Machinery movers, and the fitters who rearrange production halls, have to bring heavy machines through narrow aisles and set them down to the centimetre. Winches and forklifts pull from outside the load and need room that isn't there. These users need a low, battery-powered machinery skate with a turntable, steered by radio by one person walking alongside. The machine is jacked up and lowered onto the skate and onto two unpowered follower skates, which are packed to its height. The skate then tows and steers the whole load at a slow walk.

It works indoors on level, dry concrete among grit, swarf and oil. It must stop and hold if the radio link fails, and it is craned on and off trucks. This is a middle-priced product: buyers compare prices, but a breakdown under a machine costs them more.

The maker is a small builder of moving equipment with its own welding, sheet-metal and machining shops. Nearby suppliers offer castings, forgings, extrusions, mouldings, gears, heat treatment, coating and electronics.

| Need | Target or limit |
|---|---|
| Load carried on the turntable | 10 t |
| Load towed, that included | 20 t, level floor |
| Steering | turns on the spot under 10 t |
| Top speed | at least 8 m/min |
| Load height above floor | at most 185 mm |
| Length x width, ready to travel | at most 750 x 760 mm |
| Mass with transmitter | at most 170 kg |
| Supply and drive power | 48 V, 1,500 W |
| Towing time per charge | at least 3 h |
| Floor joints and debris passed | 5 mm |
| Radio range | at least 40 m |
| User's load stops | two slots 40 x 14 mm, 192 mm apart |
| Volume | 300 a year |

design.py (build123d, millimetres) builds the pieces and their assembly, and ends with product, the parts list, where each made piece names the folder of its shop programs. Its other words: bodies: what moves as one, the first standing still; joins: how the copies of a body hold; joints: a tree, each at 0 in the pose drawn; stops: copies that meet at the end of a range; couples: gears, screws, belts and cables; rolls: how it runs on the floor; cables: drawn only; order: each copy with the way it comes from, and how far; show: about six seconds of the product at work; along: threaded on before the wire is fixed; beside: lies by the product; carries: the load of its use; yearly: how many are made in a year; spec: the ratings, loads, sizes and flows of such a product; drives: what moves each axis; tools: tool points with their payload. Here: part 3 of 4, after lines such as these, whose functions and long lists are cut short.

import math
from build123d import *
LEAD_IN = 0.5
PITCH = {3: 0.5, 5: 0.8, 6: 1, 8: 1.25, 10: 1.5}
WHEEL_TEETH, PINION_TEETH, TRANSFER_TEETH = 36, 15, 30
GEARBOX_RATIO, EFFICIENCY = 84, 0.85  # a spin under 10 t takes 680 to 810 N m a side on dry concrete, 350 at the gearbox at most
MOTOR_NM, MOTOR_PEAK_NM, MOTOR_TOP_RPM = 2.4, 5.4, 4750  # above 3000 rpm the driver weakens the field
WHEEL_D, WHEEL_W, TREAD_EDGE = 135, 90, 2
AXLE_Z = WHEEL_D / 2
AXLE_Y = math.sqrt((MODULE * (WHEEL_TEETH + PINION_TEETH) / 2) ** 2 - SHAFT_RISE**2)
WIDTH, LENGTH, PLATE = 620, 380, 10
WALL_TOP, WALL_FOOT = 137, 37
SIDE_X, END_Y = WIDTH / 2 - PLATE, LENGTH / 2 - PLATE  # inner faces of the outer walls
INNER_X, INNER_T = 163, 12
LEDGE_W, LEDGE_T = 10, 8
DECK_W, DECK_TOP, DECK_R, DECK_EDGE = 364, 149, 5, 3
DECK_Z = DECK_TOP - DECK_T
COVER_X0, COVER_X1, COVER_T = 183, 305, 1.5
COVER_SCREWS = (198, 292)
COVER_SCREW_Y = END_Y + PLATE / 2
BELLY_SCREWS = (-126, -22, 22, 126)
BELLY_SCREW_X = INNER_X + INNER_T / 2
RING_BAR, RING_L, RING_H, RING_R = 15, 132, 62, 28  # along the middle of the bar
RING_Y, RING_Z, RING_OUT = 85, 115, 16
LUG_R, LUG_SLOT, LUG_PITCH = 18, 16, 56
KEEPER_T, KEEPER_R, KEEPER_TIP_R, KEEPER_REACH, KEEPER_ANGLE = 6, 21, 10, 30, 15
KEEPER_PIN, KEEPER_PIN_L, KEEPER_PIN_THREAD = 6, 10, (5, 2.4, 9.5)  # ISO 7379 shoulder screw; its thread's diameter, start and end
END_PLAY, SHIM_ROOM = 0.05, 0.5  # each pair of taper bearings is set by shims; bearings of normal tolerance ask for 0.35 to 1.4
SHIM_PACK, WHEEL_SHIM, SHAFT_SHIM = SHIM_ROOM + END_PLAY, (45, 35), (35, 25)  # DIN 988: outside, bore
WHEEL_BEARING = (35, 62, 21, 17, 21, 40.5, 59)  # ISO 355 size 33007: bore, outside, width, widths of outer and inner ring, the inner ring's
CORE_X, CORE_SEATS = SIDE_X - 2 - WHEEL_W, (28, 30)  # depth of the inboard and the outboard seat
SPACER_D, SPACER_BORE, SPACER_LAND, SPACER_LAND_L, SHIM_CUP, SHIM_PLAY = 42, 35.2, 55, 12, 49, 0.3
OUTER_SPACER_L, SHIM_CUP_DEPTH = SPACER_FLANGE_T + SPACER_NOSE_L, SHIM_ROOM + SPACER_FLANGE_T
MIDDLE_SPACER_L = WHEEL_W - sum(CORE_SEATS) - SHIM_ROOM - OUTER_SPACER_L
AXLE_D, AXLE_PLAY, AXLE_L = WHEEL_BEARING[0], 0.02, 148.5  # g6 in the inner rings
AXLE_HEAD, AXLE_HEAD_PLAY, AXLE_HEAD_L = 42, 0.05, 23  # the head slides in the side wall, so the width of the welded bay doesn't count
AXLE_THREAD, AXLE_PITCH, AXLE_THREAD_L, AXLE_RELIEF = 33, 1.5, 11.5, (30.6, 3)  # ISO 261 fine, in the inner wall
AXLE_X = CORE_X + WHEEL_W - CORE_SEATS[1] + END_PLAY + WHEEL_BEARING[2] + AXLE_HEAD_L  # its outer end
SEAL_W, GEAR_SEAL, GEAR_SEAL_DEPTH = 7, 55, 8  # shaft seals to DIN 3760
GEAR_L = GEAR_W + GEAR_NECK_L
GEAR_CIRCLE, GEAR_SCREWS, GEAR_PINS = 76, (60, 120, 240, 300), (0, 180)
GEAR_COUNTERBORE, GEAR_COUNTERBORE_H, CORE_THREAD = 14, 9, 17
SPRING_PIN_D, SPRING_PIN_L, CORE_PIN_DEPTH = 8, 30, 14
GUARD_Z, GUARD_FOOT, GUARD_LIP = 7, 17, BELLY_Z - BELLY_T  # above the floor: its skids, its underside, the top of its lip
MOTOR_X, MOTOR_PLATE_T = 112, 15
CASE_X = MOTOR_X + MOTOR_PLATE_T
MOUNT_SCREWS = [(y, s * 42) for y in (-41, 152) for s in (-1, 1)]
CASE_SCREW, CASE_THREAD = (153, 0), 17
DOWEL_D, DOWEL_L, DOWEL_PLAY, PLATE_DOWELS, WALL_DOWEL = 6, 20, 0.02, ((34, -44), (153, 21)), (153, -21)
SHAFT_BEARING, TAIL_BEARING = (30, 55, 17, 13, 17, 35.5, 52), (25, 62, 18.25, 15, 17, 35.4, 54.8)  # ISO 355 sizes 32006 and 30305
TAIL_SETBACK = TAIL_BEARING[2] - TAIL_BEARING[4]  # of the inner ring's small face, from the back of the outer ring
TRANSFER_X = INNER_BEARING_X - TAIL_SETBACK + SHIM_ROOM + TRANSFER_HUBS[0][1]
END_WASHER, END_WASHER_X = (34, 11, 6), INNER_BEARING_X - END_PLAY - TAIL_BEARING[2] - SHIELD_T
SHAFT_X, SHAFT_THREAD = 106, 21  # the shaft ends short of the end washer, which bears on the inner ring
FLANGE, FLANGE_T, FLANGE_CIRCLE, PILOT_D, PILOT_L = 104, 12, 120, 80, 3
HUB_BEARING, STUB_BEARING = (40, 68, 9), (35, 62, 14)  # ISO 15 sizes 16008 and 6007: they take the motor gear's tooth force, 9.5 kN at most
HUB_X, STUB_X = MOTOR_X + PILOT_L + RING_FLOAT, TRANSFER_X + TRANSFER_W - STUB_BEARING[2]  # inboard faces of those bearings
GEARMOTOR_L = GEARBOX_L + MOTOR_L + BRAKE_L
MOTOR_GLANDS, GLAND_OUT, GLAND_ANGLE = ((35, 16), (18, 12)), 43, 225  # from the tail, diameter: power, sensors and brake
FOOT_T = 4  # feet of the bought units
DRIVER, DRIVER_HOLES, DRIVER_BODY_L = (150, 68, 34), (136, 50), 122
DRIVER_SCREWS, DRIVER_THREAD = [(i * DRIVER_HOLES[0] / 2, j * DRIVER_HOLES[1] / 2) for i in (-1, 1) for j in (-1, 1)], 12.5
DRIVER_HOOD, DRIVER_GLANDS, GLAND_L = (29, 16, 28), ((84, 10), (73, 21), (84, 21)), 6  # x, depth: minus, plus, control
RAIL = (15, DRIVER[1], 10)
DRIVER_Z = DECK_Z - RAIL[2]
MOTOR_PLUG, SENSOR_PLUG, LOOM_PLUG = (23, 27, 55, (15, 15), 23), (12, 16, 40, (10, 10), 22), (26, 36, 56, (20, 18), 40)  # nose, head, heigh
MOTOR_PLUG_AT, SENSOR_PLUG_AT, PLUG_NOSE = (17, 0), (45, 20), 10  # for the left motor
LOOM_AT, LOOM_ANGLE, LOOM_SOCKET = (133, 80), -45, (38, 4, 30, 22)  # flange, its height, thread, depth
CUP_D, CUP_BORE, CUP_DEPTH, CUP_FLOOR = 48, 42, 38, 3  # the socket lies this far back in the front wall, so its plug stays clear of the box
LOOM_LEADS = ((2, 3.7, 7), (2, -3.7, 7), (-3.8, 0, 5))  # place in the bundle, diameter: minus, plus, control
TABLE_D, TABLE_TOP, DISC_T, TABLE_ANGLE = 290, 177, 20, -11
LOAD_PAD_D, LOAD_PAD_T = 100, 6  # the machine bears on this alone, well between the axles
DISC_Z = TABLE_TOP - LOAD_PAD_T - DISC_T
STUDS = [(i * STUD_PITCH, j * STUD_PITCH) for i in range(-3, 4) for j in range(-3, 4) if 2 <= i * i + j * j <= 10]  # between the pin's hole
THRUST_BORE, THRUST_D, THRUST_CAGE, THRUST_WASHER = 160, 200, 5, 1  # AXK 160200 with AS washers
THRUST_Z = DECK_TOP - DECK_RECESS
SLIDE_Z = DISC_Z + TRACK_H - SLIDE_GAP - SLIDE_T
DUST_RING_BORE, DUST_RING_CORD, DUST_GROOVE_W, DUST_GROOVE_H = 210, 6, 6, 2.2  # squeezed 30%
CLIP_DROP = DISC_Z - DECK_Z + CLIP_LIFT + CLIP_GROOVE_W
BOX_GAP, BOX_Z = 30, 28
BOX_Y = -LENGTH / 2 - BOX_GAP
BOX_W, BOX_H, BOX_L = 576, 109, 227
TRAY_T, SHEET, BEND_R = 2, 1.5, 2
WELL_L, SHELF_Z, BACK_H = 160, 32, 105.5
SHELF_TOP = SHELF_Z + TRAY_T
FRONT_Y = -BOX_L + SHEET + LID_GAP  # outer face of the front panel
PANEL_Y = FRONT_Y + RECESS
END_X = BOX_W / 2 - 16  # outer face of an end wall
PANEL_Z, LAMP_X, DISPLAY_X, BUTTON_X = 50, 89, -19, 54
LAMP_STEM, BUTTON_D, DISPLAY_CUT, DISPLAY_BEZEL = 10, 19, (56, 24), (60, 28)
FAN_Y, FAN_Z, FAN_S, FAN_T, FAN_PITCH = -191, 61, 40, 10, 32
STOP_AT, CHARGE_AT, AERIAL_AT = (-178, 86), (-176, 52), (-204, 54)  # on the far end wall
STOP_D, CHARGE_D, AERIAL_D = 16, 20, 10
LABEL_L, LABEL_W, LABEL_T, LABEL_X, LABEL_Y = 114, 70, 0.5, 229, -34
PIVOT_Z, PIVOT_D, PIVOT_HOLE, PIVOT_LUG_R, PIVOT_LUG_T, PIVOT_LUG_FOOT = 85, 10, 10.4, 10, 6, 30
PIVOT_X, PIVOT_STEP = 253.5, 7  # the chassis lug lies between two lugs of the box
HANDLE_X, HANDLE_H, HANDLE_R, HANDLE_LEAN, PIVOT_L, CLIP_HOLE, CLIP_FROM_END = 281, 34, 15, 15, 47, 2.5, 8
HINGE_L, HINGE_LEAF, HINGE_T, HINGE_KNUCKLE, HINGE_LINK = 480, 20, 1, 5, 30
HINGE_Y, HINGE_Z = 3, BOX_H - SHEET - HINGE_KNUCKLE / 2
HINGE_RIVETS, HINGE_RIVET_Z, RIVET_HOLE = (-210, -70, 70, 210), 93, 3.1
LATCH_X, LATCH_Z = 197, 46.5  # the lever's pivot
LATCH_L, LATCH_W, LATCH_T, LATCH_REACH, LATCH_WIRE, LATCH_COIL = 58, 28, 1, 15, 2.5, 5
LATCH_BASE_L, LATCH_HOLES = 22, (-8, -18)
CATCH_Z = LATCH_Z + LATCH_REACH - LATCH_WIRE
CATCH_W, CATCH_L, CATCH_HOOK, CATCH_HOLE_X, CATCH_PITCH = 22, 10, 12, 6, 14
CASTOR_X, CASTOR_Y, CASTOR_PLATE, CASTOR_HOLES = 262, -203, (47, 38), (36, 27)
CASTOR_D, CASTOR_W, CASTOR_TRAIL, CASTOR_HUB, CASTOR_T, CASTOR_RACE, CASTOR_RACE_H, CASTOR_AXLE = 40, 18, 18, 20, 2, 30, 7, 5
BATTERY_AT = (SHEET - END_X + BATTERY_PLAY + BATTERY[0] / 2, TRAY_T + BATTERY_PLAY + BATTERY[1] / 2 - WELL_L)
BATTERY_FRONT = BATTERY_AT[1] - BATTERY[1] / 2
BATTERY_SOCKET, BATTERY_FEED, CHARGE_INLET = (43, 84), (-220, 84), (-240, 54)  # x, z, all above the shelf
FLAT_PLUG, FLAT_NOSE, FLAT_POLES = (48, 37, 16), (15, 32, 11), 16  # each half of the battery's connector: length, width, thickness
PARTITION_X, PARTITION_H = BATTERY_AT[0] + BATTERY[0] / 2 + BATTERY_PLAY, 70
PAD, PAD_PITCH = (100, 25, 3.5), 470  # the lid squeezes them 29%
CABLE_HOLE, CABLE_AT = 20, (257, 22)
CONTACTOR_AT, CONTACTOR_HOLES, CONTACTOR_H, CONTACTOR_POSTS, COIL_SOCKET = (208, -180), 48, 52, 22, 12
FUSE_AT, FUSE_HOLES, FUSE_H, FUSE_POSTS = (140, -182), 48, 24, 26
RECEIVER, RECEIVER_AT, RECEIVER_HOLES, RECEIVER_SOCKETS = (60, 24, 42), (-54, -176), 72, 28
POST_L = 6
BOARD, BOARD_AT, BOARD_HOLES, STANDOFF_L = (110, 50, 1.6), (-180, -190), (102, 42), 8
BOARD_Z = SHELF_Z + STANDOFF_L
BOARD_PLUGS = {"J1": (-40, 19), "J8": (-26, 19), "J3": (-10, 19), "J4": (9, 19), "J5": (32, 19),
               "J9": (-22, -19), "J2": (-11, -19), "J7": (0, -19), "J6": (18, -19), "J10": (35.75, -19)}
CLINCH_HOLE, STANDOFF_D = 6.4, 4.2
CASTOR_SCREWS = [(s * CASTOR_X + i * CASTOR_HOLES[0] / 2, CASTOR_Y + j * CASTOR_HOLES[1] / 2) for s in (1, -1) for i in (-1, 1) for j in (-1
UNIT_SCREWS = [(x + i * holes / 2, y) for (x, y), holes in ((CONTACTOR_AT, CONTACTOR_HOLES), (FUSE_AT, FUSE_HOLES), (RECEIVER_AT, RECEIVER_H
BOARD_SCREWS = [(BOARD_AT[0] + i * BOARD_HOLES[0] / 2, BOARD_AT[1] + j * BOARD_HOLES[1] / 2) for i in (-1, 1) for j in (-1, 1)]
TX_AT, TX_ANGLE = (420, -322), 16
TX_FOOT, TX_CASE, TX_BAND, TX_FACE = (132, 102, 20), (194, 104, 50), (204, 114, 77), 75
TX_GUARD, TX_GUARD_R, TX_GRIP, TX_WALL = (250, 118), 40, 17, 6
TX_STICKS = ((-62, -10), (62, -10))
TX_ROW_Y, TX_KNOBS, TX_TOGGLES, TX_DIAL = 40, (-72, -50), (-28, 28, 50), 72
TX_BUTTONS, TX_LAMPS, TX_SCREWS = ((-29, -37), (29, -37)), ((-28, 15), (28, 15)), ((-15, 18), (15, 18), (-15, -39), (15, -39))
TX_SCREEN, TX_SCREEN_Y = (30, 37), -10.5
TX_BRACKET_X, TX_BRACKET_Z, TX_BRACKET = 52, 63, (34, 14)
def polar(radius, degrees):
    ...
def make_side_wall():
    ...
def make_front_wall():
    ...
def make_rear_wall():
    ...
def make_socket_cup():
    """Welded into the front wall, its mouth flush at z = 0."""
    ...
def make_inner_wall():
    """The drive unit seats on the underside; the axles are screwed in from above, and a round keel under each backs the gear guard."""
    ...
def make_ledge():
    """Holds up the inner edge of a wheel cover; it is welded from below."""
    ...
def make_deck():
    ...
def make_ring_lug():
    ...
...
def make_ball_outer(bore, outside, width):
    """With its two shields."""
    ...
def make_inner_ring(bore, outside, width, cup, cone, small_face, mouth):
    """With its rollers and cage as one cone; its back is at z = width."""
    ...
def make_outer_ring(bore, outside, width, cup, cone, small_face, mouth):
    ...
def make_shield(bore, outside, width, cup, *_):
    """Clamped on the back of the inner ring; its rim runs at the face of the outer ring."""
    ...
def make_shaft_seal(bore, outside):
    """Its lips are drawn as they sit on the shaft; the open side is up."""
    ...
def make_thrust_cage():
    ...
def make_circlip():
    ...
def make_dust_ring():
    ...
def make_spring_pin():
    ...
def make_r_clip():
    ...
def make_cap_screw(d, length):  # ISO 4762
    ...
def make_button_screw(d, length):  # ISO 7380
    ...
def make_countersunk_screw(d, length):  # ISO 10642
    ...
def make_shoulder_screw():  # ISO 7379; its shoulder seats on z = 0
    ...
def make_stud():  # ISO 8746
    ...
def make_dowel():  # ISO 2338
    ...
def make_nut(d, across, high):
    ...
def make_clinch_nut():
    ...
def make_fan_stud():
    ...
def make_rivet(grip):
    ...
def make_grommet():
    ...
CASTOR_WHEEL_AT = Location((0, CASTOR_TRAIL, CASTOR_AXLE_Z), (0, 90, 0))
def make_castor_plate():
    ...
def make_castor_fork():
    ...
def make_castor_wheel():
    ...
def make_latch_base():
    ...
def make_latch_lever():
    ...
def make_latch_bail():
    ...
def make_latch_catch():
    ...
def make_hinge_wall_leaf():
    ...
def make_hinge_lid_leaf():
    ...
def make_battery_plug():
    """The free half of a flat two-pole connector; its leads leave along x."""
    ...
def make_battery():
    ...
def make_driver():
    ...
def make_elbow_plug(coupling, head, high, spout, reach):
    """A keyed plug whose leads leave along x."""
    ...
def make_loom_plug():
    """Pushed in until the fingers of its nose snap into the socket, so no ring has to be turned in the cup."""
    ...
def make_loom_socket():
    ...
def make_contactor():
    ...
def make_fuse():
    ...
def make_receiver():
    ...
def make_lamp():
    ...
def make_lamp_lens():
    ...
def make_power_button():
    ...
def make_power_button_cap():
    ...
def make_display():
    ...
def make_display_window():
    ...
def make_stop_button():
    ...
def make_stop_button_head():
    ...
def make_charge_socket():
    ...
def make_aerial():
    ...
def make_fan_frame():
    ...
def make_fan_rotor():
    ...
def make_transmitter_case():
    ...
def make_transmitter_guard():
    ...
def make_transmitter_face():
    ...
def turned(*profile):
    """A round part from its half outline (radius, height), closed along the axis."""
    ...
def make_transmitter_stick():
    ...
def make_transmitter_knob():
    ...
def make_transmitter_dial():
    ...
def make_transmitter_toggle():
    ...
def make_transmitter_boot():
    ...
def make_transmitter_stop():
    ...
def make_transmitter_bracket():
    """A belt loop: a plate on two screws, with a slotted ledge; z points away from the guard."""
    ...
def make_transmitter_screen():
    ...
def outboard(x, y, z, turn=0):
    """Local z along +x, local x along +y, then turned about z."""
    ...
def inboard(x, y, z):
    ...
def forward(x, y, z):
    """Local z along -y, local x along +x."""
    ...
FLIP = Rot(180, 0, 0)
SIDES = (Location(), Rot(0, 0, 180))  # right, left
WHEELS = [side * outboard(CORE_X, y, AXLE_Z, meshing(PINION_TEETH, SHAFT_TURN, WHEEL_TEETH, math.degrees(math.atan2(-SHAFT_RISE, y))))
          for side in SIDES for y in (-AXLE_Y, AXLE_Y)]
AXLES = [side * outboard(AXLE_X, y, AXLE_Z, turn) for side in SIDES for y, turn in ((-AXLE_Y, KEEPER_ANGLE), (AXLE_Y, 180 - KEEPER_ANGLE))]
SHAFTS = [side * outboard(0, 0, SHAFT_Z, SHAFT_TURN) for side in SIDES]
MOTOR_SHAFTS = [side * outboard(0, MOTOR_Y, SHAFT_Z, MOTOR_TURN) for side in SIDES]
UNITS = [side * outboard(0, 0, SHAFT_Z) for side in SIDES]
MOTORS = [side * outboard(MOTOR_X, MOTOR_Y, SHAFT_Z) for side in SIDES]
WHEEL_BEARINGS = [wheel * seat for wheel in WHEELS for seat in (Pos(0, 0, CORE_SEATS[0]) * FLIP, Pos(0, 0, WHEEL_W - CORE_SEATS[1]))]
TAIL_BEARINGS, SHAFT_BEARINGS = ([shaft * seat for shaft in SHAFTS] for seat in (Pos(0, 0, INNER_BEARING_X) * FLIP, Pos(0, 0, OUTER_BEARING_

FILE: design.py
SHIMMED = Pos(0, 0, END_PLAY)  # the inner ring that lies on the shims
HUB_BEARINGS, STUB_BEARINGS = ([shaft * Pos(0, 0, x) for shaft in MOTOR_SHAFTS] for x in (HUB_X, STUB_X))
MOTOR_PLUGS, SENSOR_PLUGS = ([side * Pos(*at, DRIVER_Z - DRIVER[2]) * FLIP for side in SIDES[::-1]] for at in (MOTOR_PLUG_AT, SENSOR_PLUG_AT))
CUP = forward(LOOM_AT[0], -LENGTH / 2, LOOM_AT[1])
LOOM = CUP * Pos(0, 0, -CUP_DEPTH)
LOOM_END = LOOM * Pos(0, 0, LOOM_SOCKET[1]) * Rot(0, 0, LOOM_ANGLE)
RINGS = [side * outboard(WIDTH / 2 + RING_OUT, y, RING_Z - (LUG_SLOT - RING_BAR) / 2) for side in SIDES for y in (-RING_Y, RING_Y)]
TABLE = Pos(0, 0, DISC_Z) * Rot(0, 0, TABLE_ANGLE)
BOX = Pos(0, BOX_Y, BOX_Z)
PIVOT_Y = BOX_Y + BOX_GAP / 2
PIVOTS = [outboard(HANDLE_X, PIVOT_Y, PIVOT_Z, HANDLE_LEAN), inboard(-HANDLE_X, PIVOT_Y, PIVOT_Z) * Rot(0, 0, -HANDLE_LEAN)]
CASTORS = [BOX * Pos(s * CASTOR_X, CASTOR_Y, SHELF_Z) for s in (1, -1)]
LATCHES = [BOX * forward(s * LATCH_X, FRONT_Y, LATCH_Z) * Rot(0, 0, 90) for s in (1, -1)]
CATCHES = [BOX * forward(s * LATCH_X, -BOX_L, CATCH_Z) * Rot(0, 0, 90) for s in (1, -1)]
LAMPS = [BOX * forward(s * LAMP_X, PANEL_Y, PANEL_Z) for s in (1, -1)]
BUTTON, DISPLAY = (BOX * forward(x, PANEL_Y, PANEL_Z) for x in (BUTTON_X, DISPLAY_X))
STOP, CHARGE, AERIAL = (BOX * inboard(-END_X, *at) for at in (STOP_AT, CHARGE_AT, AERIAL_AT))
BEHIND = Pos(0, 0, -SHEET) * FLIP  # a nut behind a panel
FAN = BOX * inboard(END_X - SHEET, FAN_Y, FAN_Z)
HINGE = BOX * Pos(0, HINGE_Y, HINGE_Z)
BATTERY_END = BOX * forward(BATTERY_SOCKET[0], BATTERY_FRONT - FLAT_PLUG[2] / 2, BATTERY_SOCKET[1])
TX = Pos(*TX_AT) * Rot(0, 0, TX_ANGLE)
TX_PANEL = TX * Pos(0, 0, TX_FACE)

if __name__ == "__main__":
    side_wall, inner_wall, ledge, guard, rail = make_side_wall(), make_inner_wall(), make_ledge(), make_gear_guard(), make_driver_rail()
    ring, ring_lug, pivot_lug, pivot_pin, cover = make_ring(), make_ring_lug(), make_pivot_lug(), make_pivot_pin(), make_wheel_cover()
    keeper, axle, core, tread, wheel_gear = make_keeper(), make_axle(), make_wheel_core(), make_tread(), make_wheel_gear()
    motor_plate, gear_case, transfer_gear, motor_gear, pinion_shaft = make_motor_plate(), make_gear_case(), make_transfer_gear(), make_motor_gear(), make_pinion_shaft()
    inner_spacer, middle_spacer, outer_spacer, hood = make_inner_spacer(), make_middle_spacer(), make_outer_spacer(), make_gear_hood()
    wheel_inner, wheel_outer, wheel_shims = make_inner_ring(*WHEEL_BEARING), make_outer_ring(*WHEEL_BEARING), sleeve(*WHEEL_SHIM, SHIM_PACK)
    shaft_inner, shaft_outer, shield = make_inner_ring(*SHAFT_BEARING), make_outer_ring(*SHAFT_BEARING), make_shield(*SHAFT_BEARING)
    tail_inner, tail_outer, tail_shield = make_inner_ring(*TAIL_BEARING), make_outer_ring(*TAIL_BEARING), make_shield(*TAIL_BEARING)
    hub_inner, hub_outer, stub_inner, stub_outer = (make(*sizes) for sizes in (HUB_BEARING, STUB_BEARING) for make in (make_ball_inner, make_ball_outer))

    gear_seal, wheel_seal = make_shaft_seal(SPACER_D, GEAR_SEAL), make_shaft_seal(AXLE_HEAD - AXLE_HEAD_PLAY, WHEEL_BEARING[1])
    gearmotor, gearmotor_shaft, spring_pin, dowel, stud = make_gearmotor(), make_gearmotor_shaft(), make_spring_pin(), make_dowel(), make_stud()
    motor_plug, sensor_plug, shaft_shims = make_elbow_plug(*MOTOR_PLUG), make_elbow_plug(*SENSOR_PLUG), sleeve(*SHAFT_SHIM, SHIM_PACK)
    thrust_washer, end_washer, stop_washer = sleeve(THRUST_D, THRUST_BORE, THRUST_WASHER), make_end_washer(), sleeve(16, PIVOT_D, 1)
    gear_screw, case_screw, flange_screw, end_screw = make_cap_screw(8, 35), make_cap_screw(8, 30), make_cap_screw(8, 25), make_cap_screw(10, 25)
    axle_screw, mount_screw, driver_screw, board_screw = make_countersunk_screw(8, 35), make_cap_screw(8, 60), make_cap_screw(5, 25), make_cap_screw(3, 6)
    cover_screw, belly_screw, short_screw, keeper_screw = make_button_screw(5, 10), make_button_screw(6, 16), make_button_screw(5, 8), make_shoulder_screw()
    clinch_nut, standoff, fan_stud, fan_nut, thin_nut = make_clinch_nut(), sleeve(STANDOFF_D, 3, STANDOFF_L), make_fan_stud(), make_nut(3, 5.5, 4), make_nut(10, 16, 5)
    latch_rivet, hinge_rivet, r_clip = make_rivet(LATCH_T + SHEET), make_rivet(HINGE_T + TRAY_T), make_r_clip()
    wing, pad, label = make_front_wing(), make_foam_pad(), make_label_plate()
    castor_plate, castor_fork, castor_wheel = make_castor_plate(), make_castor_fork(), make_castor_wheel()
    latch_base, latch_lever, latch_bail, latch_catch = make_latch_base(), make_latch_lever(), make_latch_bail(), make_latch_catch()
    lamp, lens = make_lamp(), make_lamp_lens()
    stick, knob, toggle, boot, bracket = make_transmitter_stick(), make_transmitter_knob(), make_transmitter_toggle(), make_transmitter_boot(), make_transmitter_bracket()
    knob_cap, tx_button = turned((5, 17), (4.5, 18.5)), turned((10, 0), (10, 1.5), (9, 2.5), (7, 2.5), (7, 2), (6.5, 2), (6.5, 2.5))
    tx_lamp = turned((4, 0), (4, 1.2), (2.6, 1.5), (2.2, 3), (1, 3.8))
    assembly = Compound(children=[
        Pos(0, 0, DECK_Z) * make_deck(),  # Deck-1
        *[side * outboard(SIDE_X, 0, AXLE_Z) * side_wall for side in SIDES],  # Side wall
        forward(0, -END_Y, AXLE_Z) * make_front_wall(),  # Front wall-1
        forward(0, LENGTH / 2, AXLE_Z) * make_rear_wall(),  # Rear wall-1
        *[side * outboard(INNER_X, 0, AXLE_Z) * inner_wall for side in SIDES],  # Inner wall
        *[side * Pos((DECK_W + LEDGE_W) / 2, 0, WALL_TOP - LEDGE_T / 2) * ledge for side in SIDES],  # Ledge
        *[side * hood for side in SIDES],  # Gear hood
        CUP * make_socket_cup(),  # Socket cup-1
        *[place * ring for place in RINGS],  # Ring
        *[side * forward(WIDTH / 2, y + (j * LUG_PITCH + PLATE) / 2, RING_Z) * ring_lug for side in SIDES for y in (-RING_Y, RING_Y) for j in (-1, 1)],  # Ring lug
        *[inboard(s * PIVOT_X + PIVOT_LUG_T / 2, -LENGTH / 2, PIVOT_Z) * pivot_lug for s in (1, -1)],  # Pivot lug
        *[outboard(s * PIVOT_X + j * PIVOT_STEP - PIVOT_LUG_T / 2, BOX_Y, PIVOT_Z) * pivot_lug for s in (1, -1) for j in (-1, 1)],  # Box lug
        *[place * pivot_pin for place in PIVOTS],  # Pivot pin
        *[place * Pos(0, 0, PIVOT_X + PIVOT_STEP + PIVOT_LUG_T / 2 + LEAD_IN - HANDLE_X) * stop_washer for place in PIVOTS],  # Stop washer
        *[place * Pos(0, 0, CLIP_FROM_END - PIVOT_L) * Rot(0, 0, -90) * Rot(turn, 0, 0) * r_clip for place, turn in zip(PIVOTS, (0, 180))],  # R-clip
        *[side * Pos((COVER_X0 + COVER_X1) / 2, 0, WALL_TOP) * cover for side in SIDES],  # Wheel cover
        *[side * Pos(x, s * COVER_SCREW_Y, WALL_TOP + COVER_T) * cover_screw for side in SIDES for x in COVER_SCREWS for s in (-1, 1)],  # Cover screw
        Pos(0, 0, GUARD_LIP) * make_belly_plate(),  # Belly plate-1
        *[side * outboard(INNER_X, 0, AXLE_Z) * guard for side in SIDES],  # Gear guard
        *[side * Pos(BELLY_SCREW_X, y, GUARD_FOOT) * FLIP * belly_screw for side in SIDES for y in BELLY_SCREWS],  # Belly screw
        *[side * Pos(DRIVER_HOLES[0] / 2, 0, DECK_Z - RAIL[2] / 2) * rail for side in SIDES],  # Driver rail
        Pos(0, 0, DRIVER_Z) * FLIP * make_driver(),  # Driver-1
        *[Pos(*at, DRIVER_Z - FOOT_T) * FLIP * driver_screw for at in DRIVER_SCREWS],  # Driver screw
        *[place * motor_plug for place in MOTOR_PLUGS],  # Motor plug
        *[place * sensor_plug for place in SENSOR_PLUGS],  # Sensor plug
        LOOM * make_loom_socket(),  # Loom socket-1
        LOOM * Pos(0, 0, -CUP_FLOOR) * FLIP * make_nut(LOOM_SOCKET[2], 36, 5),  # Loom socket nut-1
        LOOM_END * make_loom_plug(),  # Loom plug-1
        *[place * Pos(0, 0, MOTOR_X) * motor_plate for place in UNITS],  # Motor plate
        *[place * Pos(0, 0, CASE_X) * gear_case for place in UNITS],  # Gear case
        *[place * Pos(*at, x - DOWEL_L / 2) * dowel for place in UNITS for at, x in zip((*PLATE_DOWELS, WALL_DOWEL), (CASE_X, CASE_X, INNER_X))],  # Dowel
        *[place * Pos(*CASE_SCREW, MOTOR_X) * FLIP * case_screw for place in UNITS],  # Case screw
        *[place * Pos(*at, MOTOR_X) * FLIP * mount_screw for place in UNITS for at in MOUNT_SCREWS],  # Mount screw
        *[place * gearmotor for place in MOTORS],  # Gearmotor
        *[place * Pos(0, 0, MOTOR_X) * gearmotor_shaft for place in MOTOR_SHAFTS],  # Gearmotor shaft
        *[place * Pos(*at, -FLANGE_T) * FLIP * flange_screw for place in MOTORS for at in FLANGE_SCREWS],  # Flange screw
        *[place * Pos(0, 0, TRANSFER_X) * motor_gear for place in MOTOR_SHAFTS],  # Motor gear
        *[place * hub_inner for place in HUB_BEARINGS],  # Hub bearing inner
        *[place * hub_outer for place in HUB_BEARINGS],  # Hub bearing outer
        *[place * stub_inner for place in STUB_BEARINGS],  # Stub bearing inner
        *[place * stub_outer for place in STUB_BEARINGS],  # Stub bearing outer
        *[place * Pos(0, 0, TRANSFER_X) * transfer_gear for place in SHAFTS],  # Transfer gear
        *[place * Pos(0, 0, SHAFT_X) * pinion_shaft for place in SHAFTS],  # Pinion shaft
        *[place * shaft_inner for place in SHAFT_BEARINGS],  # Shaft bearing inner
        *[place * shaft_outer for place in SHAFT_BEARINGS],  # Shaft bearing outer
        *[place * shield for place in SHAFT_BEARINGS],  # Shield
        *[place * Pos(0, 0, TAIL_SETBACK - SHIM_ROOM) * shaft_shims for place in TAIL_BEARINGS],  # Shaft shims
        *[place * SHIMMED * tail_inner for place in TAIL_BEARINGS],  # Tail bearing inner
        *[place * tail_outer for place in TAIL_BEARINGS],  # Tail bearing outer
        *[place * SHIMMED * tail_shield for place in TAIL_BEARINGS],  # Tail shield
        *[place * Pos(0, 0, END_WASHER_X) * FLIP * end_washer for place in SHAFTS],  # End washer
        *[place * Pos(0, 0, END_WASHER_X - END_WASHER[2]) * FLIP * end_screw for place in SHAFTS],  # End screw
        *[place * core for place in WHEELS],  # Wheel core
        *[place * tread for place in WHEELS],  # Tread
        *[place * wheel_gear for place in WHEELS],  # Wheel gear
        *[place * Pos(*polar(GEAR_CIRCLE / 2, a), GEAR_COUNTERBORE_H - GEAR_L) * FLIP * gear_screw for place in WHEELS for a in GEAR_SCREWS],  # Gear screw
        *[place * Pos(*polar(GEAR_CIRCLE / 2, a), CORE_PIN_DEPTH - 1 - SPRING_PIN_L) * spring_pin for place in WHEELS for a in GEAR_PINS],  # Spring pin
        *[(place * SHIMMED if k % 2 else place) * wheel_inner for k, place in enumerate(WHEEL_BEARINGS)],  # Wheel bearing inner
        *[place * wheel_outer for place in WHEEL_BEARINGS],  # Wheel bearing outer
        *[place * Pos(0, 0, GEAR_SEAL_DEPTH - GEAR_L - SEAL_W) * gear_seal for place in WHEELS],  # Gear seal
        *[place * Pos(0, 0, WHEEL_W - LEAD_IN) * FLIP * wheel_seal for place in WHEELS],  # Wheel seal
        *[place * Pos(0, 0, WHEEL_BEARING[2]) * inner_spacer for place in WHEEL_BEARINGS[::2]],  # Inner spacer
        *[place * Pos(0, 0, CORE_SEATS[0] + MIDDLE_SPACER_L / 2) * middle_spacer for place in WHEELS],  # Middle spacer
        *[place * Pos(0, 0, -OUTER_SPACER_L - SHIM_ROOM) * wheel_shims for place in WHEEL_BEARINGS[1::2]],  # Wheel shims
        *[place * SHIMMED * Pos(0, 0, -OUTER_SPACER_L) * outer_spacer for place in WHEEL_BEARINGS[1::2]],  # Outer spacer
        *[place * axle for place in AXLES],  # Axle
        *[place * keeper for place in AXLES],  # Keeper
        *[place * Pos(0, 0, KEEPER_T) * axle_screw for place in AXLES],  # Axle screw
        *[place * Pos(KEEPER_REACH, 0, WIDTH / 2 - AXLE_X) * keeper_screw for place in AXLES],  # Keeper screw
        Pos(0, 0, DECK_Z) * make_bush(),  # Bush-1
        Pos(0, 0, THRUST_Z) * thrust_washer,  # Thrust washer-1
        Pos(0, 0, THRUST_Z + THRUST_WASHER) * make_thrust_cage(),  # Thrust cage-1
        Pos(0, 0, THRUST_Z + THRUST_WASHER + THRUST_CAGE) * thrust_washer,  # Thrust washer-2
        Pos(0, 0, (DECK_TOP - DUST_GROOVE_H + DISC_Z - DUST_RING_CORD) / 2) * make_dust_ring(),  # Dust ring-1
        Pos(0, 0, SLIDE_Z) * make_slide_ring(),  # Slide ring-1
        TABLE * make_turntable(),  # Turntable-1
        TABLE * Pos(0, 0, DISC_T) * make_load_pad(),  # Load pad-1
        *[TABLE * Pos(*at, DISC_T + LOAD_PAD_T) * stud for at in STUDS],  # Stud
        TABLE * make_centre_pin(),  # Centre pin-1
        Pos(0, 0, DISC_Z - CLIP_DROP) * Rot(0, 0, 90) * make_circlip(),  # Circlip-1
        BOX * make_tray(),  # Tray-1
        BOX * make_front_panel(),  # Front panel-1
        *[BOX * forward(0, y, 0) * Rot(0, turn, 0) * wing for y, turn in ((FRONT_Y + SHEET, 0), (FRONT_Y, 180))],  # Front wing
        BOX * outboard(END_X - SHEET, 0, 0) * make_fan_wall(),  # Fan wall-1
        BOX * outboard(-END_X, 0, 0) * make_socket_wall(),  # Socket wall-1
        BOX * outboard(PARTITION_X, 0, 0) * make_partition(),  # Partition-1
        BOX * make_lid(),  # Lid-1
        *[BOX * Pos(s * LABEL_X, LABEL_Y, BOX_H) * label for s in (1, -1)],  # Label plate
        HINGE * make_hinge_wall_leaf(),  # Hinge wall leaf-1
        HINGE * make_hinge_lid_leaf(),  # Hinge lid leaf-1
        *[BOX * forward(x, -TRAY_T, HINGE_RIVET_Z) * hinge_rivet for x in HINGE_RIVETS],  # Hinge rivet
        *[place * latch_base for place in LATCHES],  # Latch base
        *[place * latch_lever for place in LATCHES],  # Latch lever
        *[place * latch_bail for place in LATCHES],  # Latch bail
        *[place * latch_catch for place in CATCHES],  # Catch
        *[place * Pos(x, 0, LATCH_T) * latch_rivet for place in LATCHES for x in LATCH_HOLES],  # Latch rivet
        *[place * Pos(CATCH_HOLE_X, j * CATCH_PITCH / 2, LATCH_T) * latch_rivet for place in CATCHES for j in (-1, 1)],  # Catch rivet
        *[place * castor_plate for place in CASTORS],  # Castor plate
        *[place * castor_fork for place in CASTORS],  # Castor fork
        *[place * CASTOR_WHEEL_AT * castor_wheel for place in CASTORS],  # Castor wheel
        *[BOX * Pos(*at, SHELF_TOP) * clinch_nut for at in CASTOR_SCREWS],  # Clinch nut
        *[BOX * Pos(*at, SHELF_Z) * FLIP * clinch_nut for at in UNIT_SCREWS],  # Clinch nut
        *[BOX * Pos(*at, SHELF_Z - CASTOR_T) * FLIP * short_screw for at in CASTOR_SCREWS],  # Castor screw
        *[BOX * Pos(*at, SHELF_TOP + FOOT_T) * cover_screw for at in UNIT_SCREWS],  # Unit screw
        BOX * forward(CABLE_AT[0], -TRAY_T, CABLE_AT[1]) * make_grommet(),  # Box grommet-1
        BOX * Pos(*BATTERY_AT, TRAY_T) * make_battery(),  # Battery-1
        BATTERY_END * make_battery_plug(),  # Battery plug-1
        *[BOX * Pos(BATTERY_AT[0] + s * PAD_PITCH / 2, BATTERY_AT[1], BOX_H - SHEET - PAD[2]) * Rot(0, 0, 90) * pad for s in (1, -1)],  # Foam pad
        BOX * Pos(*CONTACTOR_AT, SHELF_TOP) * Rot(0, 0, -90) * make_contactor(),  # Contactor-1
        BOX * Pos(*FUSE_AT, SHELF_TOP) * Rot(0, 0, -90) * make_fuse(),  # Fuse-1
        BOX * Pos(*RECEIVER_AT, SHELF_TOP) * make_receiver(),  # Receiver-1
        *[BOX * Pos(*at, SHELF_Z) * standoff for at in BOARD_SCREWS],  # Standoff
        BOX * Pos(*BOARD_AT, BOARD_Z) * make_control_board(),  # Control board-1
        *[BOX * Pos(*at, BOARD_Z + BOARD[2]) * board_screw for at in BOARD_SCREWS],  # Board screw
        *[place * lamp for place in LAMPS],  # Lamp
        *[place * lens for place in LAMPS],  # Lamp lens
        *[place * BEHIND * thin_nut for place in (*LAMPS, AERIAL)],  # Thin nut
        BUTTON * make_power_button(),  # Power button-1
        BUTTON * make_power_button_cap(),  # Power button cap-1
        BUTTON * BEHIND * make_nut(BUTTON_D, 22, 3),  # Power button nut-1
        DISPLAY * make_display(),  # Display-1
        DISPLAY * make_display_window(),  # Display window-1
        STOP * make_stop_button(),  # Stop button-1
        STOP * make_stop_button_head(),  # Stop button head-1
        STOP * BEHIND * make_nut(STOP_D, 19, 3),  # Stop button nut-1
        CHARGE * make_charge_socket(),  # Charge socket-1
        CHARGE * BEHIND * make_nut(CHARGE_D, 23, 3),  # Charge socket nut-1
        AERIAL * make_aerial(),  # Aerial-1
        FAN * make_fan_frame(),  # Fan frame-1
        FAN * make_fan_rotor(),  # Fan rotor-1
        *[BOX * inboard(END_X, *at) * fan_stud for at in FAN_STUDS],  # Fan stud
        *[BOX * inboard(END_X - SHEET - FAN_T, *at) * fan_nut for at in FAN_STUDS],  # Fan nut
        TX * make_transmitter_case(),  # Transmitter case-1
        TX * make_transmitter_guard(),  # Transmitter guard-1
        TX_PANEL * make_transmitter_face(),  # Transmitter face-1
        TX_PANEL * Pos(0, TX_SCREEN_Y) * make_transmitter_screen(),  # Transmitter screen-1
        *[TX_PANEL * Pos(*at) * stick for at in TX_STICKS],  # Transmitter stick
        *[TX_PANEL * Pos(x, TX_ROW_Y) * knob for x in TX_KNOBS],  # Transmitter knob
        *[TX_PANEL * Pos(x, TX_ROW_Y) * knob_cap for x in TX_KNOBS],  # Transmitter knob cap
        *[TX_PANEL * Pos(x, TX_ROW_Y) * toggle for x in TX_TOGGLES],  # Transmitter toggle
        *[TX_PANEL * Pos(x, TX_ROW_Y) * boot for x in TX_TOGGLES],  # Transmitter boot
        TX_PANEL * Pos(TX_DIAL, TX_ROW_Y) * make_transmitter_dial(),  # Transmitter dial-1
        TX_PANEL * Pos(0, TX_ROW_Y - 3) * turned((12.5, 0), (12.5, 8), (11.5, 9)),  # Transmitter stop collar-1
        TX_PANEL * Pos(0, TX_ROW_Y - 3) * make_transmitter_stop(),  # Transmitter stop-1
        *[TX_PANEL * Pos(*at) * tx_button for at in TX_BUTTONS],  # Transmitter button
        TX_PANEL * Pos(*TX_LAMPS[0]) * tx_lamp,  # Transmitter link lamp-1
        TX_PANEL * Pos(*TX_LAMPS[1]) * tx_lamp,  # Transmitter battery lamp-1
        *[TX * forward(s * TX_BRACKET_X, -TX_GUARD[1] / 2, TX_BRACKET_Z) * bracket for s in (-1, 1)],  # Transmitter bracket
    ])


# ================= The product
def named(piece, *numbers):
    return [f"{piece}-{n}" for n in numbers]


def upto(piece, count):
    return named(piece, *range(1, count + 1))


def made(folder, material, finish, **more):
    return {"folder": folder, "material": material, "finish": finish, **more}


def bought(name, material, finish, grams, **more):
    return {"bought": name, "material": material, "finish": finish, "grams": grams, **more}


def thread(d, start, end, male=False, pitch=None, x=0, y=0):
    return {"male": male, "d": d, "pitch": pitch or PITCH[d], "from": [x, y, start], "to": [x, y, end]}


def elbow(name, sizes, grams):
    return bought(f"keyed elbow plug with M{sizes[0]} coupling ring, {name}", "PA6", BLACK, grams, threads=[thread(sizes[0], -PLUG_NOSE, 0, True, 1)])


def at(place, *point):
    return list((place * Pos(*point)).position) if point else list(place.position)


def hinge(name, on, where, axis, **more):
    return {"name": name, "type": "hinge", "on": on, "moves": name, "at": where, "axis": axis, **more}


def put(copies, way, travel=60, **more):
    return {"put": [copies] if isinstance(copies, str) else copies, "from": list(way), "travel": travel, **more}


def led(copies, *path):
    return {"put": [copies] if isinstance(copies, str) else copies, "path": [list(move) for move in path]}


def on(body, *points):
    """Points of a cable on that body, each (x, y, z) or (x, y, z, direction); those of the box are in the box's own sizes."""
    return [[body, at(BOX if body == "box" else Location(), *p[:3]), *[list(way) for way in p[3:]]] for p in points]


def cable(d, colour, through):
    return {"d": d, "finish": f"{colour} rubber", "through": through}


def lead(d, colour, *points):
    return cable(d, colour, on("box", *points))


X, Y, Z, NX, NY, NZ = (1, 0, 0), (0, 1, 0), (0, 0, 1), (-1, 0, 0), (0, -1, 0), (0, 0, -1)
RED, GREY, BLACK = "#d0121f paint", "#838383 paint", "black plastic"
S355, S690, CRMO, MNCR = "structural steel S355", "structural steel S690", "alloy steel 42CrMo4", "case-hardening steel 16MnCr5"
DC01, WEAR, ALUMINIUM = "steel DC01", "wear steel 450 HB", "aluminium 6061-T6"
GEARMOTOR = ("brushless planetary gear motor 104 frame, 48 V, 750 W, 2.4 N m at 3000 rpm, 5.4 N m peak, 4750 rpm top speed, three stages 84:1, "
             "gearbox rated 260 N m continuous and 420 N m in jogs, output spline JIS D 2001 30 x 22 x 1.25, with Hall sensors, spring-applied brake and flying leads")
WHEEL_TAPER = "taper roller bearing 33007, 35 x 62 x 21, 70 kN static"
SHAFT_TAPER = "taper roller bearing 32006, 30 x 55 x 17, 44 kN static"
TAIL_TAPER = "taper roller bearing 30305, 25 x 62 x 18.25, 43 kN static"
HUB_BALL = "deep groove ball bearing 16008-2Z, 40 x 68 x 9, 9 kN static"
STUB_BALL = "deep groove ball bearing 6007-2Z, 35 x 62 x 14, 10 kN static"
LOOM_INLET = "keyed push-pull bulkhead socket for a 30 mm hole, 2 x 80 A and 5 x 5 A"
THRUST = "axial needle bearing AXK 160200 with two AS washers, 1070 kN static"
CASTOR = "swivel castor, top plate 47 x 38, 40 x 18 polyurethane, 35 kg"
LATCH = "spring-loaded toggle latch 58 x 30, stainless steel, 300 N"
PIANO = "piano hinge 40 x 1, 480 long, steel"
LAMP = "LED work lamp 22 mm, M10 stem, 12 V 1.2 W"
POWER = "latching metal push button 19 mm, 48 V 3 A"
METER = "snap-in battery gauge 60 x 28, 8 to 63 V, 0.3 W"
MUSHROOM = "mushroom stop switch for a 16 mm hole, latching, 2 NC, 48 V 3 A"
SOCKET = "keyed two-pole charging inlet for a 20 mm hole, 60 V 15 A"
AXIAL_FAN = "axial fan 40 x 40 x 10, 12 V 1 W, 11 m3/h"
RADIO = "twin-joystick industrial radio transmitter with its own rechargeable battery, 50 m range"
WHEEL_NAMES = ("right front wheel", "right rear wheel", "left rear wheel", "left front wheel")
HANDS = (("right", 1), ("left", -1))
RATIO = GEARBOX_RATIO * WHEEL_TEETH / PINION_TEETH
WHEEL_NM, WHEEL_PEAK_NM = (round(torque * RATIO * EFFICIENCY) for torque in (MOTOR_NM, MOTOR_PEAK_NM))
LOAD_KG = 10000

TRANSMITTER = {  # piece: copies, material, finish, grams
    "case": (1, "PA6-GF30", "#4b4a60 plastic", 700), "guard": (1, "PA6-GF30", "#ffb41e plastic", 260), "face": (1, "aluminium", "#2e2a33 paint", 110),
    "screen": (1, "acrylic", "#77778f plastic", 0.7), "stick": (2, "PA6", "#1c1a20 plastic", 60), "knob": (2, "ABS", "#1c1a20 plastic", 6),
    "knob cap": (2, "ABS", "#ff9a2e plastic", 0.2), "toggle": (3, "brass", "chrome", 9), "boot": (3, "rubber", "black rubber", 1),
    "dial": (1, "aluminium", "#e08a14 paint", 12), "stop collar": (1, "PA6", "#f2c12e plastic", 10), "stop": (1, "PA6", "#ee2b45 plastic", 8),
    "button": (2, "stainless steel", "stainless steel", 6), "link lamp": (1, "PC", "#18b090 plastic", 0.12), "battery lamp": (1, "PC", "#b81030 plastic", 0.12),
    "bracket": (2, "steel", "blackened steel", 9)}
TRANSMITTER_COPIES = [copy for piece, row in TRANSMITTER.items() for copy in upto(f"Transmitter {piece}", row[0])]

BOX_COPIES = [
    "Tray-1", "Front panel-1", "Fan wall-1", "Socket wall-1", "Partition-1", "Hinge wall leaf-1", "Battery-1", "Battery plug-1", "Contactor-1", "Fuse-1",
    "Receiver-1", "Control board-1", "Power button-1", "Power button cap-1", "Power button nut-1", "Display-1", "Display window-1", "Stop button-1",
    "Stop button head-1", "Stop button nut-1", "Charge socket-1", "Charge socket nut-1", "Aerial-1", "Fan frame-1", "Box grommet-1",
    *[copy for piece, count in (("Front wing", 2), ("Box lug", 4), ("Hinge rivet", 4), ("Latch base", 2), ("Latch rivet", 4), ("Castor plate", 2), ("Clinch nut", 14),
                                ("Castor screw", 8), ("Unit screw", 6), ("Standoff", 4), ("Board screw", 4), ("Lamp", 2), ("Lamp lens", 2),
                                ("Thin nut", 3), ("Fan stud", 4), ("Fan nut", 4)) for copy in upto(piece, count)]]


def wheel_body(n):
    return [f"Wheel core-{n}", f"Tread-{n}", f"Wheel gear-{n}", f"Gear seal-{n}", f"Wheel seal-{n}", *named("Gear screw", *range(4 * n - 3, 4 * n + 1)),
            *named("Spring pin", 2 * n - 1, 2 * n), *named("Wheel bearing outer", 2 * n - 1, 2 * n)]


def bearing(piece, n):
    return [f"{piece} bearing inner-{n}", f"{piece} bearing outer-{n}"]


def drive_steps(n, s):
    """One side's drive unit, built on the bench; s is 1 on the right."""
    out, inward = (s, 0, 0), (-s, 0, 0)
    screws = named("Mount screw", *range(4 * n - 3, 4 * n + 1))
    return [
        {"group": f"drive {n}", "steps": [
            {"put": [f"Gear case-{n}"]}, put(named("Dowel", 3 * n - 2, 3 * n - 1), inward, 20), put(f"Dowel-{3 * n}", out, 30),
            {"group": f"countershaft {n}", "steps": [{"put": [f"Pinion shaft-{n}"]}, put(f"Shield-{n}", inward, 80), put(bearing("Shaft", n), inward, 80)]},
            put(f"@countershaft {n}", out, 80), put(f"Transfer gear-{n}", inward, 60), put(f"Shaft shims-{n}", inward, 30),
            {"group": f"motor gear {n}", "steps": [  # both bearings are pressed here, with the anvil under the gear's rim and the plate on a nest
                {"put": [f"Motor gear-{n}"]}, put(bearing("Stub", n), out, 30), put(f"Motor plate-{n}", inward, 40), put(bearing("Hub", n), inward, 30)]},
            put(f"@motor gear {n}", inward, 60), put(f"Case screw-{n}", inward, 50), put(bearing("Tail", n), inward, 30),
            put(f"Tail shield-{n}", inward, 20), put(f"End washer-{n}", inward, 20), put(f"End screw-{n}", inward, 40),
            put([f"Gearmotor-{n}", f"Gearmotor shaft-{n}"], inward, 60), put(named("Flange screw", *range(4 * n - 3, 4 * n + 1)), inward, 250)]},
        led(f"@drive {n}", (-40 * s, 0, 0), (0, 0, -130)),  # up into the motor bay, then outboard into mesh
        *[led(screw, (-70 * s, 0, 0), (0, 13 * s, 0), (0, 0, -130)) for screw in screws]]

def wheel_steps(n):
    """To change a wheel, take off the gear guard and the keeper, and screw the axle out; the wheel then rolls down off the pinion."""
    s = 1 if n < 3 else -1
    out, inward = (s, 0, 0), (-s, 0, 0)
    return [
        {"group": f"wheel {n}", "steps": [
            {"put": [f"Wheel core-{n}"]}, {"put": [f"Tread-{n}"], "in_place": "poured"}, put(bearing("Wheel", 2 * n - 1), inward, 40),
            put(f"Middle spacer-{n}", out, 90), put(f"Wheel shims-{n}", out, 50), put(f"Outer spacer-{n}", out, 50),
            put(bearing("Wheel", 2 * n), out, 40), put(f"Wheel gear-{n}", inward, 30),
            put(named("Spring pin", 2 * n - 1, 2 * n), inward, 50), put(named("Gear screw", *range(4 * n - 3, 4 * n + 1)), inward, 50),
            put(f"Gear seal-{n}", inward, 20), put(f"Wheel seal-{n}", out, 20), put(f"Inner spacer-{n}", inward, 50)]},
        put(f"@wheel {n}", NZ, 150)]


def spout(place, sizes, across=0, up=0):
    """Where a lead leaves an elbow plug."""
    _, _, high, (_, thick), reach = sizes
    return at(place, reach, across, high - thick / 2 - 1 + up)


def motor_cable(n, k, d, place, sizes, *between):
    """From a gland of a gearmotor to its plug under the driver; the points between are those of the right side."""
    way = (*polar(1, GLAND_ANGLE), 0)
    gland = at(MOTORS[n], *polar(GLAND_OUT, GLAND_ANGLE), MOTOR_GLANDS[k][0] - GEARMOTOR_L)
    return cable(d, "black", on("frame", (*gland, at(Rot(*MOTORS[n].orientation), *way)), *[at(SIDES[n], *p) for p in between],
                                (*spout(place, sizes), -place.x_axis.direction)))


def loom(k, colour, *in_box):
    """Down the duct, through the grommet, and in a slack bight along the gap to the loom plug."""
    out, up, d = LOOM_LEADS[k]
    x, z, y = CABLE_AT[0] + out, CABLE_AT[1] + up, BOX_GAP * 2 / 3 + out
    return cable(d, colour, on("box", *in_box, (x, -12, z, Y), (x, -TRAY_T, z, Y), (CABLE_AT[0] - 22, y, z - 2, (-1, 0, -0.2)))
                 + on("frame", (200, BOX_Y + y, BOX_Z + z - 7, NX), (*spout(LOOM_END, LOOM_PLUG, up, -out), -LOOM_END.x_axis.direction)))


def driver_lead(k, colour, *between):
    """From the back of the loom socket, over the left brake, to the driver."""
    out, up, d = LOOM_LEADS[k]
    x, depth = DRIVER_GLANDS[k]
    return cable(d, colour, on("frame", (*at(LOOM, up, out, -LOOM_SOCKET[3]), Y), *between, (x, -GLAND_L, DRIVER_Z - depth, Y)))


def battery_lead(up):
    x, y, z = at(BATTERY_END, FLAT_PLUG[0] - FLAT_NOSE[0], up * FLAT_POLES / 2, 0)
    return x, y - BOX_Y, z - BOX_Z, X


def plug(name, pin=0):
    return BOARD_AT[0] + BOARD_PLUGS[name][0] + pin, BOARD_AT[1] + BOARD_PLUGS[name][1], BOARD_Z + BOARD[2], Z


def post(centre, offset, height, way):
    return centre[0] + offset[0], centre[1] + offset[1], SHELF_TOP + height + POST_L, way


def terminal(centre, offset, height, way):
    """The ring terminal of a 7 mm lead lies on its post."""
    return post(centre, (offset, 0), height + 3.5, way)


def behind(place_x, depth):
    return place_x, PANEL_Y + depth, PANEL_Z, NY


def lane(y, z, start, end):
    """A straight run along the shelf, behind the front panel."""
    return (start, y, z, X), (end, y, z, X)


DRIVER_THREADS = [thread(sizes[0], DRIVER[2], DRIVER[2] - PLUG_NOSE - 2, pitch=1, x=s * x, y=-s * y)
                  for (x, y), sizes in ((MOTOR_PLUG_AT, MOTOR_PLUG), (SENSOR_PLUG_AT, SENSOR_PLUG)) for s in (-1, 1)]
AXLE_THREADS = [thread(AXLE_THREAD, -AXLE_L, AXLE_THREAD_L - AXLE_L, True, AXLE_PITCH)]
WALL_THREADS = [thread(AXLE_THREAD, 0, INNER_T, pitch=AXLE_PITCH, x=x) for x in (-AXLE_Y, AXLE_Y)]

product = {
    "name": "Radio-controlled machinery skate with turntable, 20 t",
    "yearly": 300,
    "pieces": {
        "Deck": made("deck", S355, RED), "Side wall": made("side_wall", S690, RED), "Front wall": made("front_wall", S355, RED),
        "Rear wall": made("rear_wall", S355, RED), "Inner wall": made("inner_wall", S355, RED, threads=WALL_THREADS), "Ledge": made("ledge", S355, RED),
        "Gear hood": made("gear_hood", S355, RED), "Socket cup": made("socket_cup", S355, RED),
        "Motor plate": made("motor_plate", ALUMINIUM, "aluminium"), "Gear case": made("gear_case", ALUMINIUM, "aluminium"),
        "Driver rail": made("driver_rail", ALUMINIUM, "aluminium"), "Gear guard": made("gear_guard", CRMO, "blackened steel"),
        "Ring": made("ring", S355, RED), "Ring lug": made("ring_lug", S355, RED),
        "Pivot lug": made("pivot_lug", S355, RED), "Box lug": made("pivot_lug", S355, GREY),
        "Pivot pin": made("pivot_pin", S355, "zinc steel"),
        "Wheel cover": made("wheel_cover", DC01, GREY), "Belly plate": made("belly_plate", DC01, GREY),
        "Transfer gear": made("transfer_gear", CRMO, "blackened steel"), "Pinion shaft": made("pinion_shaft", MNCR, "blackened steel"),
        "Motor gear": made("motor_gear", CRMO, "blackened steel"), "Wheel gear": made("wheel_gear", MNCR, "blackened steel"),
        "Axle": made("axle", CRMO, "blackened steel", threads=AXLE_THREADS),
        "Wheel core": made("wheel_core", "steel C45", "blackened steel"),
        "Tread": made("tread", "TPU", "#c9a032 rubber"),
        "Inner spacer": made("inner_spacer", S355, "blackened steel"), "Middle spacer": made("middle_spacer", S355, "blackened steel"),
        "Outer spacer": made("outer_spacer", S355, "blackened steel"),
        "Keeper": made("keeper", S355, "blackened steel"), "End washer": made("end_washer", WEAR, "blackened steel"),
        "Turntable": made("turntable", WEAR, "blackened steel"), "Load pad": made("load_pad", S355, "#8b8585 paint"),
        "Centre pin": made("centre_pin", CRMO, "bright steel"), "Bush": made("bush", "phosphor bronze", "bronze"),
        "Slide ring": made("slide_ring", "acetal (POM)", BLACK),
        "Tray": made("tray", S355, GREY), "Front panel": made("front_panel", S355, GREY), "Fan wall": made("fan_wall", DC01, GREY),
        "Socket wall": made("socket_wall", DC01, GREY), "Lid": made("lid", DC01, GREY), "Partition": made("partition", DC01, GREY),
        "Front wing": made("front_wing", S355, GREY),
        "Foam pad": made("foam_pad", "foam", "black foam"), "Label plate": made("label_plate", "PC", "#2b2e33 plastic"),
        "Control board": made("control_board", "FR4", "green"),

        "Gearmotor": bought(GEARMOTOR, "aluminium and steel", "dark grey paint", 9410),
        "Gearmotor shaft": bought(GEARMOTOR, "alloy steel", "bright steel", 460),
        "Wheel bearing inner": bought(WHEEL_TAPER, "bearing steel", "bright steel", 180), "Wheel bearing outer": bought(WHEEL_TAPER, "bearing steel", "bright steel", 80),
        "Shaft bearing inner": bought(SHAFT_TAPER, "bearing steel", "bright steel", 120), "Shaft bearing outer": bought(SHAFT_TAPER, "bearing steel", "bright steel", 50),
        "Tail bearing inner": bought(TAIL_TAPER, "bearing steel", "bright steel", 174), "Tail bearing outer": bought(TAIL_TAPER, "bearing steel", "bright steel", 86),
        "Hub bearing inner": bought(HUB_BALL, "bearing steel", "bright steel", 60), "Hub bearing outer": bought(HUB_BALL, "bearing steel", "bright steel", 65),
        "Stub bearing inner": bought(STUB_BALL, "bearing steel", "bright steel", 75), "Stub bearing outer": bought(STUB_BALL, "bearing steel", "bright steel", 80),
        "Shield": bought("Nilos sealing washer for size 32006, outer lip", "steel", "zinc steel", 5),
        "Tail shield": bought("Nilos sealing washer for size 30305, outer lip", "steel", "zinc steel", 7),
        "Wheel shims": bought("pack of shim rings DIN 988 35 x 45, made up from 0.1, 0.15, 0.2, 0.25, 0.3, 0.5 and 1", "steel", "bright steel", 2.7),
        "Shaft shims": bought("pack of shim rings DIN 988 25 x 35, made up from 0.1, 0.15, 0.2, 0.25, 0.3, 0.5 and 1", "steel", "bright steel", 2),
        "Gear seal": bought("rotary shaft seal 42 x 55 x 7, type AS, nbr", "rubber", "black rubber", 13),
        "Wheel seal": bought("rotary shaft seal 42 x 62 x 7, type AS, nbr", "rubber", "black rubber", 24),
        "Thrust washer": bought(THRUST, "bearing steel", "bright steel", 89), "Thrust cage": bought(THRUST, "bearing steel", "bright steel", 300),
        "Dust ring": bought("ring of oil-resistant square sponge cord, 210 x 6 x 6", "foam", "black foam", 7),
        "Stud": bought("round-head grooved pin 4 x 12 to ISO 8746, hardened", "hardened steel", "#8b8585 paint", 1.6),
        "Circlip": bought("shaft circlip DIN 471 40 x 1.75, groove 37.5 x 1.85", "spring steel", "blackened spring steel", 6, flexible=True),
        "Spring pin": bought("slotted spring pin 8 x 30 to ISO 8752", "spring steel", "blackened spring steel", 7),
        "R-clip": bought("R-clip 2 mm, for 8 to 10 mm pin, DIN11024, zinc-plated", "spring steel", "zinc steel", 2.4),
        "Gear screw": {"bought": "ISO4762 M8x35"}, "Flange screw": {"bought": "ISO4762 M8x25"}, "End screw": {"bought": "ISO4762 M10x25"},
        "Case screw": {"bought": "ISO4762 M8x30"}, "Mount screw": {"bought": "ISO4762 M8x60"}, "Dowel": {"bought": "ISO2338 6x20"},
        "Keeper screw": bought("shoulder screw 6 x 10, M5, ISO 7379, 12.9", "alloy steel 12.9", "blackened steel", 5.9,
                               threads=[thread(KEEPER_PIN_THREAD[0], -KEEPER_PIN_THREAD[1], -KEEPER_PIN_THREAD[2], True)]),
        "Axle screw": {"bought": "ISO10642 M8x35", "finish": "blackened steel"},
        "Cover screw": {"bought": "ISO7380 M5x10", "finish": GREY}, "Belly screw": {"bought": "ISO7380 M6x16"},
        "Castor screw": {"bought": "ISO7380 M5x8"}, "Driver screw": {"bought": "ISO4762 M5x25"}, "Unit screw": {"bought": "ISO7380 M5x10"},
        "Board screw": {"bought": "ISO4762 M3x6"}, "Clinch nut": {"bought": "CLINCH M5"}, "Standoff": {"bought": "STANDOFF M3x8"},
        "Fan stud": {"bought": "STUD M3x16", "finish": GREY}, "Fan nut": {"bought": "ISO10511 M3"}, "Thin nut": {"bought": "ISO4035 M10"},
        "Stop washer": bought("shim ring DIN 988 10 x 16 x 1", "steel", "zinc steel", 1),  # bought plain, plated with its pin
        "Hinge rivet": {"bought": "RIVET 3x3"}, "Latch rivet": {"bought": "RIVET 3x2.5"}, "Catch rivet": {"bought": "RIVET 3x2.5"},
        "Box grommet": bought("split cable grommet for a 20 mm hole in 2 mm sheet, grips two 7 mm leads and a 5 mm one", "rubber", "black rubber", 2, flexible=True),
        "Hinge wall leaf": bought(PIANO, "steel", GREY, 110), "Hinge lid leaf": bought(PIANO, "steel", GREY, 95),
        "Latch base": bought(LATCH, "stainless steel", "stainless steel", 6), "Latch lever": bought(LATCH, "stainless steel", "stainless steel", 9),
        "Latch bail": bought(LATCH, "stainless steel", "stainless steel", 5),
        "Catch": bought("catch plate for toggle latch 58, 22 wide, stainless steel", "stainless steel", "stainless steel", 2.5),
        "Castor plate": bought(CASTOR, "zinc steel", "zinc steel", 45), "Castor fork": bought(CASTOR, "zinc steel", "zinc steel", 55),
        "Castor wheel": bought(CASTOR, "polyurethane", "#d9701e plastic", 22),
        "Battery": bought("lithium battery pack 13S12P 48 V 60 Ah, 80 A, with flat main connector, protection board, thermistor, fused feed, blocked charge port and two handles",
                          "lithium cells", "#27408b plastic", 14500),
        "Driver": bought("dual-channel brushless motor driver 48 V, 2 x 50 A, CAN, with precharge, and two brake outputs fed from its enable input",
                         "aluminium", "aluminium", 650, threads=DRIVER_THREADS),
        "Motor plug": elbow("3 x 45 A", MOTOR_PLUG, 55), "Sensor plug": elbow("8 x 2 A", SENSOR_PLUG, 14),
        "Loom plug": bought("keyed push-pull elbow plug, 2 x 80 A and 5 x 5 A", "PA6", BLACK, 110),
        "Battery plug": bought("keyed flat two-pole battery plug, 120 A, for 10 mm2", "PC", "grey plastic", 40),
        "Loom socket": bought(LOOM_INLET, "PA6", BLACK, 30, threads=[thread(LOOM_SOCKET[2], -LOOM_SOCKET[3], 0, True, 1.5)]),
        "Loom socket nut": bought(LOOM_INLET, "brass", "nickel", 17, threads=[thread(LOOM_SOCKET[2], 0, 5, pitch=1.5)]),
        "Contactor": bought("sealed DC contactor 100 A with mirror contact, coil 48 V 4 W", "PA6", BLACK, 200),
        "Fuse": bought("bolt-down fuse 80 A 58 V in a covered holder", "PA6", BLACK, 60),
        "Receiver": bought("radio receiver 12 V 1.2 W, CAN, with two self-monitored stop relays in series and a start relay, 60 V 2 A", "ABS", "grey plastic", 90),
        "Aerial": bought("puck aerial 24 mm, M10 stem", "ABS", BLACK, 15, threads=[thread(10, -12, 0, True)]),
        "Lamp": bought(LAMP, "aluminium", "black paint", 14, threads=[thread(10, -18, 0, True)]), "Lamp lens": bought(LAMP, "PC", "#e8e8e4 plastic", 1.3),
        "Power button": bought(POWER, "stainless steel", "stainless steel", 22, threads=[thread(BUTTON_D, -12, 0, True, 1)]),
        "Power button cap": bought(POWER, "stainless steel", "stainless steel", 4),
        "Power button nut": bought(POWER, "brass", "nickel", 3.5, threads=[thread(BUTTON_D, 0, 3, pitch=1)]),
        "Display": bought(METER, "ABS", "#26282a plastic", 20), "Display window": bought(METER, "glass", "#17d45a plastic", 1.5),
        "Stop button": bought(MUSHROOM, "PA6", "yellow plastic", 10, threads=[thread(STOP_D, -10, 0, True, 1)]),
        "Stop button head": bought(MUSHROOM, "PA6", "red plastic", 6),
        "Stop button nut": bought(MUSHROOM, "PA6", "grey plastic", 0.5, threads=[thread(STOP_D, 0, 3, pitch=1)]),
        "Charge socket": bought(SOCKET, "zinc alloy", "nickel", 19, threads=[thread(CHARGE_D, -10, 0, True, 1)]),
        "Charge socket nut": bought(SOCKET, "brass", "nickel", 3.5, threads=[thread(CHARGE_D, 0, 3, pitch=1)]),
        "Fan frame": bought(AXIAL_FAN, "PBT-GF30", BLACK, 10), "Fan rotor": bought(AXIAL_FAN, "PBT-GF30", "dark grey plastic", 7),
        **{f"Transmitter {piece}": bought(RADIO, *row[1:]) for piece, row in TRANSMITTER.items()},
    },
    "bodies": {
        "frame": ["Deck-1"],  # also the thrust cage, which turns at half the turntable's speed, and the transmitter, which stays with its user
        **{name: wheel_body(n) for n, name in enumerate(WHEEL_NAMES, 1)},
        **{f"{hand} countershaft": [f"{piece}-{n}" for piece in ("Pinion shaft", "Transfer gear", "Shaft bearing inner", "Shield", "Shaft shims",
                                                                 "Tail bearing inner", "Tail shield", "End washer", "End screw")] for n, (hand, _) in enumerate(HANDS, 1)},
        **{f"{hand} motor": [f"{piece}-{n}" for piece in ("Gearmotor shaft", "Motor gear", "Hub bearing inner", "Stub bearing outer")] for n, (hand, _) in enumerate(HANDS, 1)},
        "turntable": ["Turntable-1", "Load pad-1", "Centre pin-1", "Circlip-1", "Thrust washer-2", *upto("Stud", len(STUDS))],
        **{f"ring {n}": [f"Ring-{n}"] for n in range(1, 5)},
        "box": BOX_COPIES,
        "lid": ["Lid-1", "Hinge lid leaf-1", *upto("Label plate", 2), *upto("Catch", 2), *upto("Catch rivet", 4), *upto("Foam pad", 2)],
        "fan": ["Fan rotor-1"],
        **{f"{hand} pivot pin": [f"Pivot pin-{n}", f"Stop washer-{n}", f"R-clip-{n}"] for n, (hand, _) in enumerate(HANDS, 1)},
        **{f"{hand} {body}": [f"{piece}-{n}"] for n, (hand, _) in enumerate(HANDS, 1)
           for body, piece in (("latch", "Latch lever"), ("bail", "Latch bail"), ("castor", "Castor fork"), ("castor wheel", "Castor wheel"))},
    },
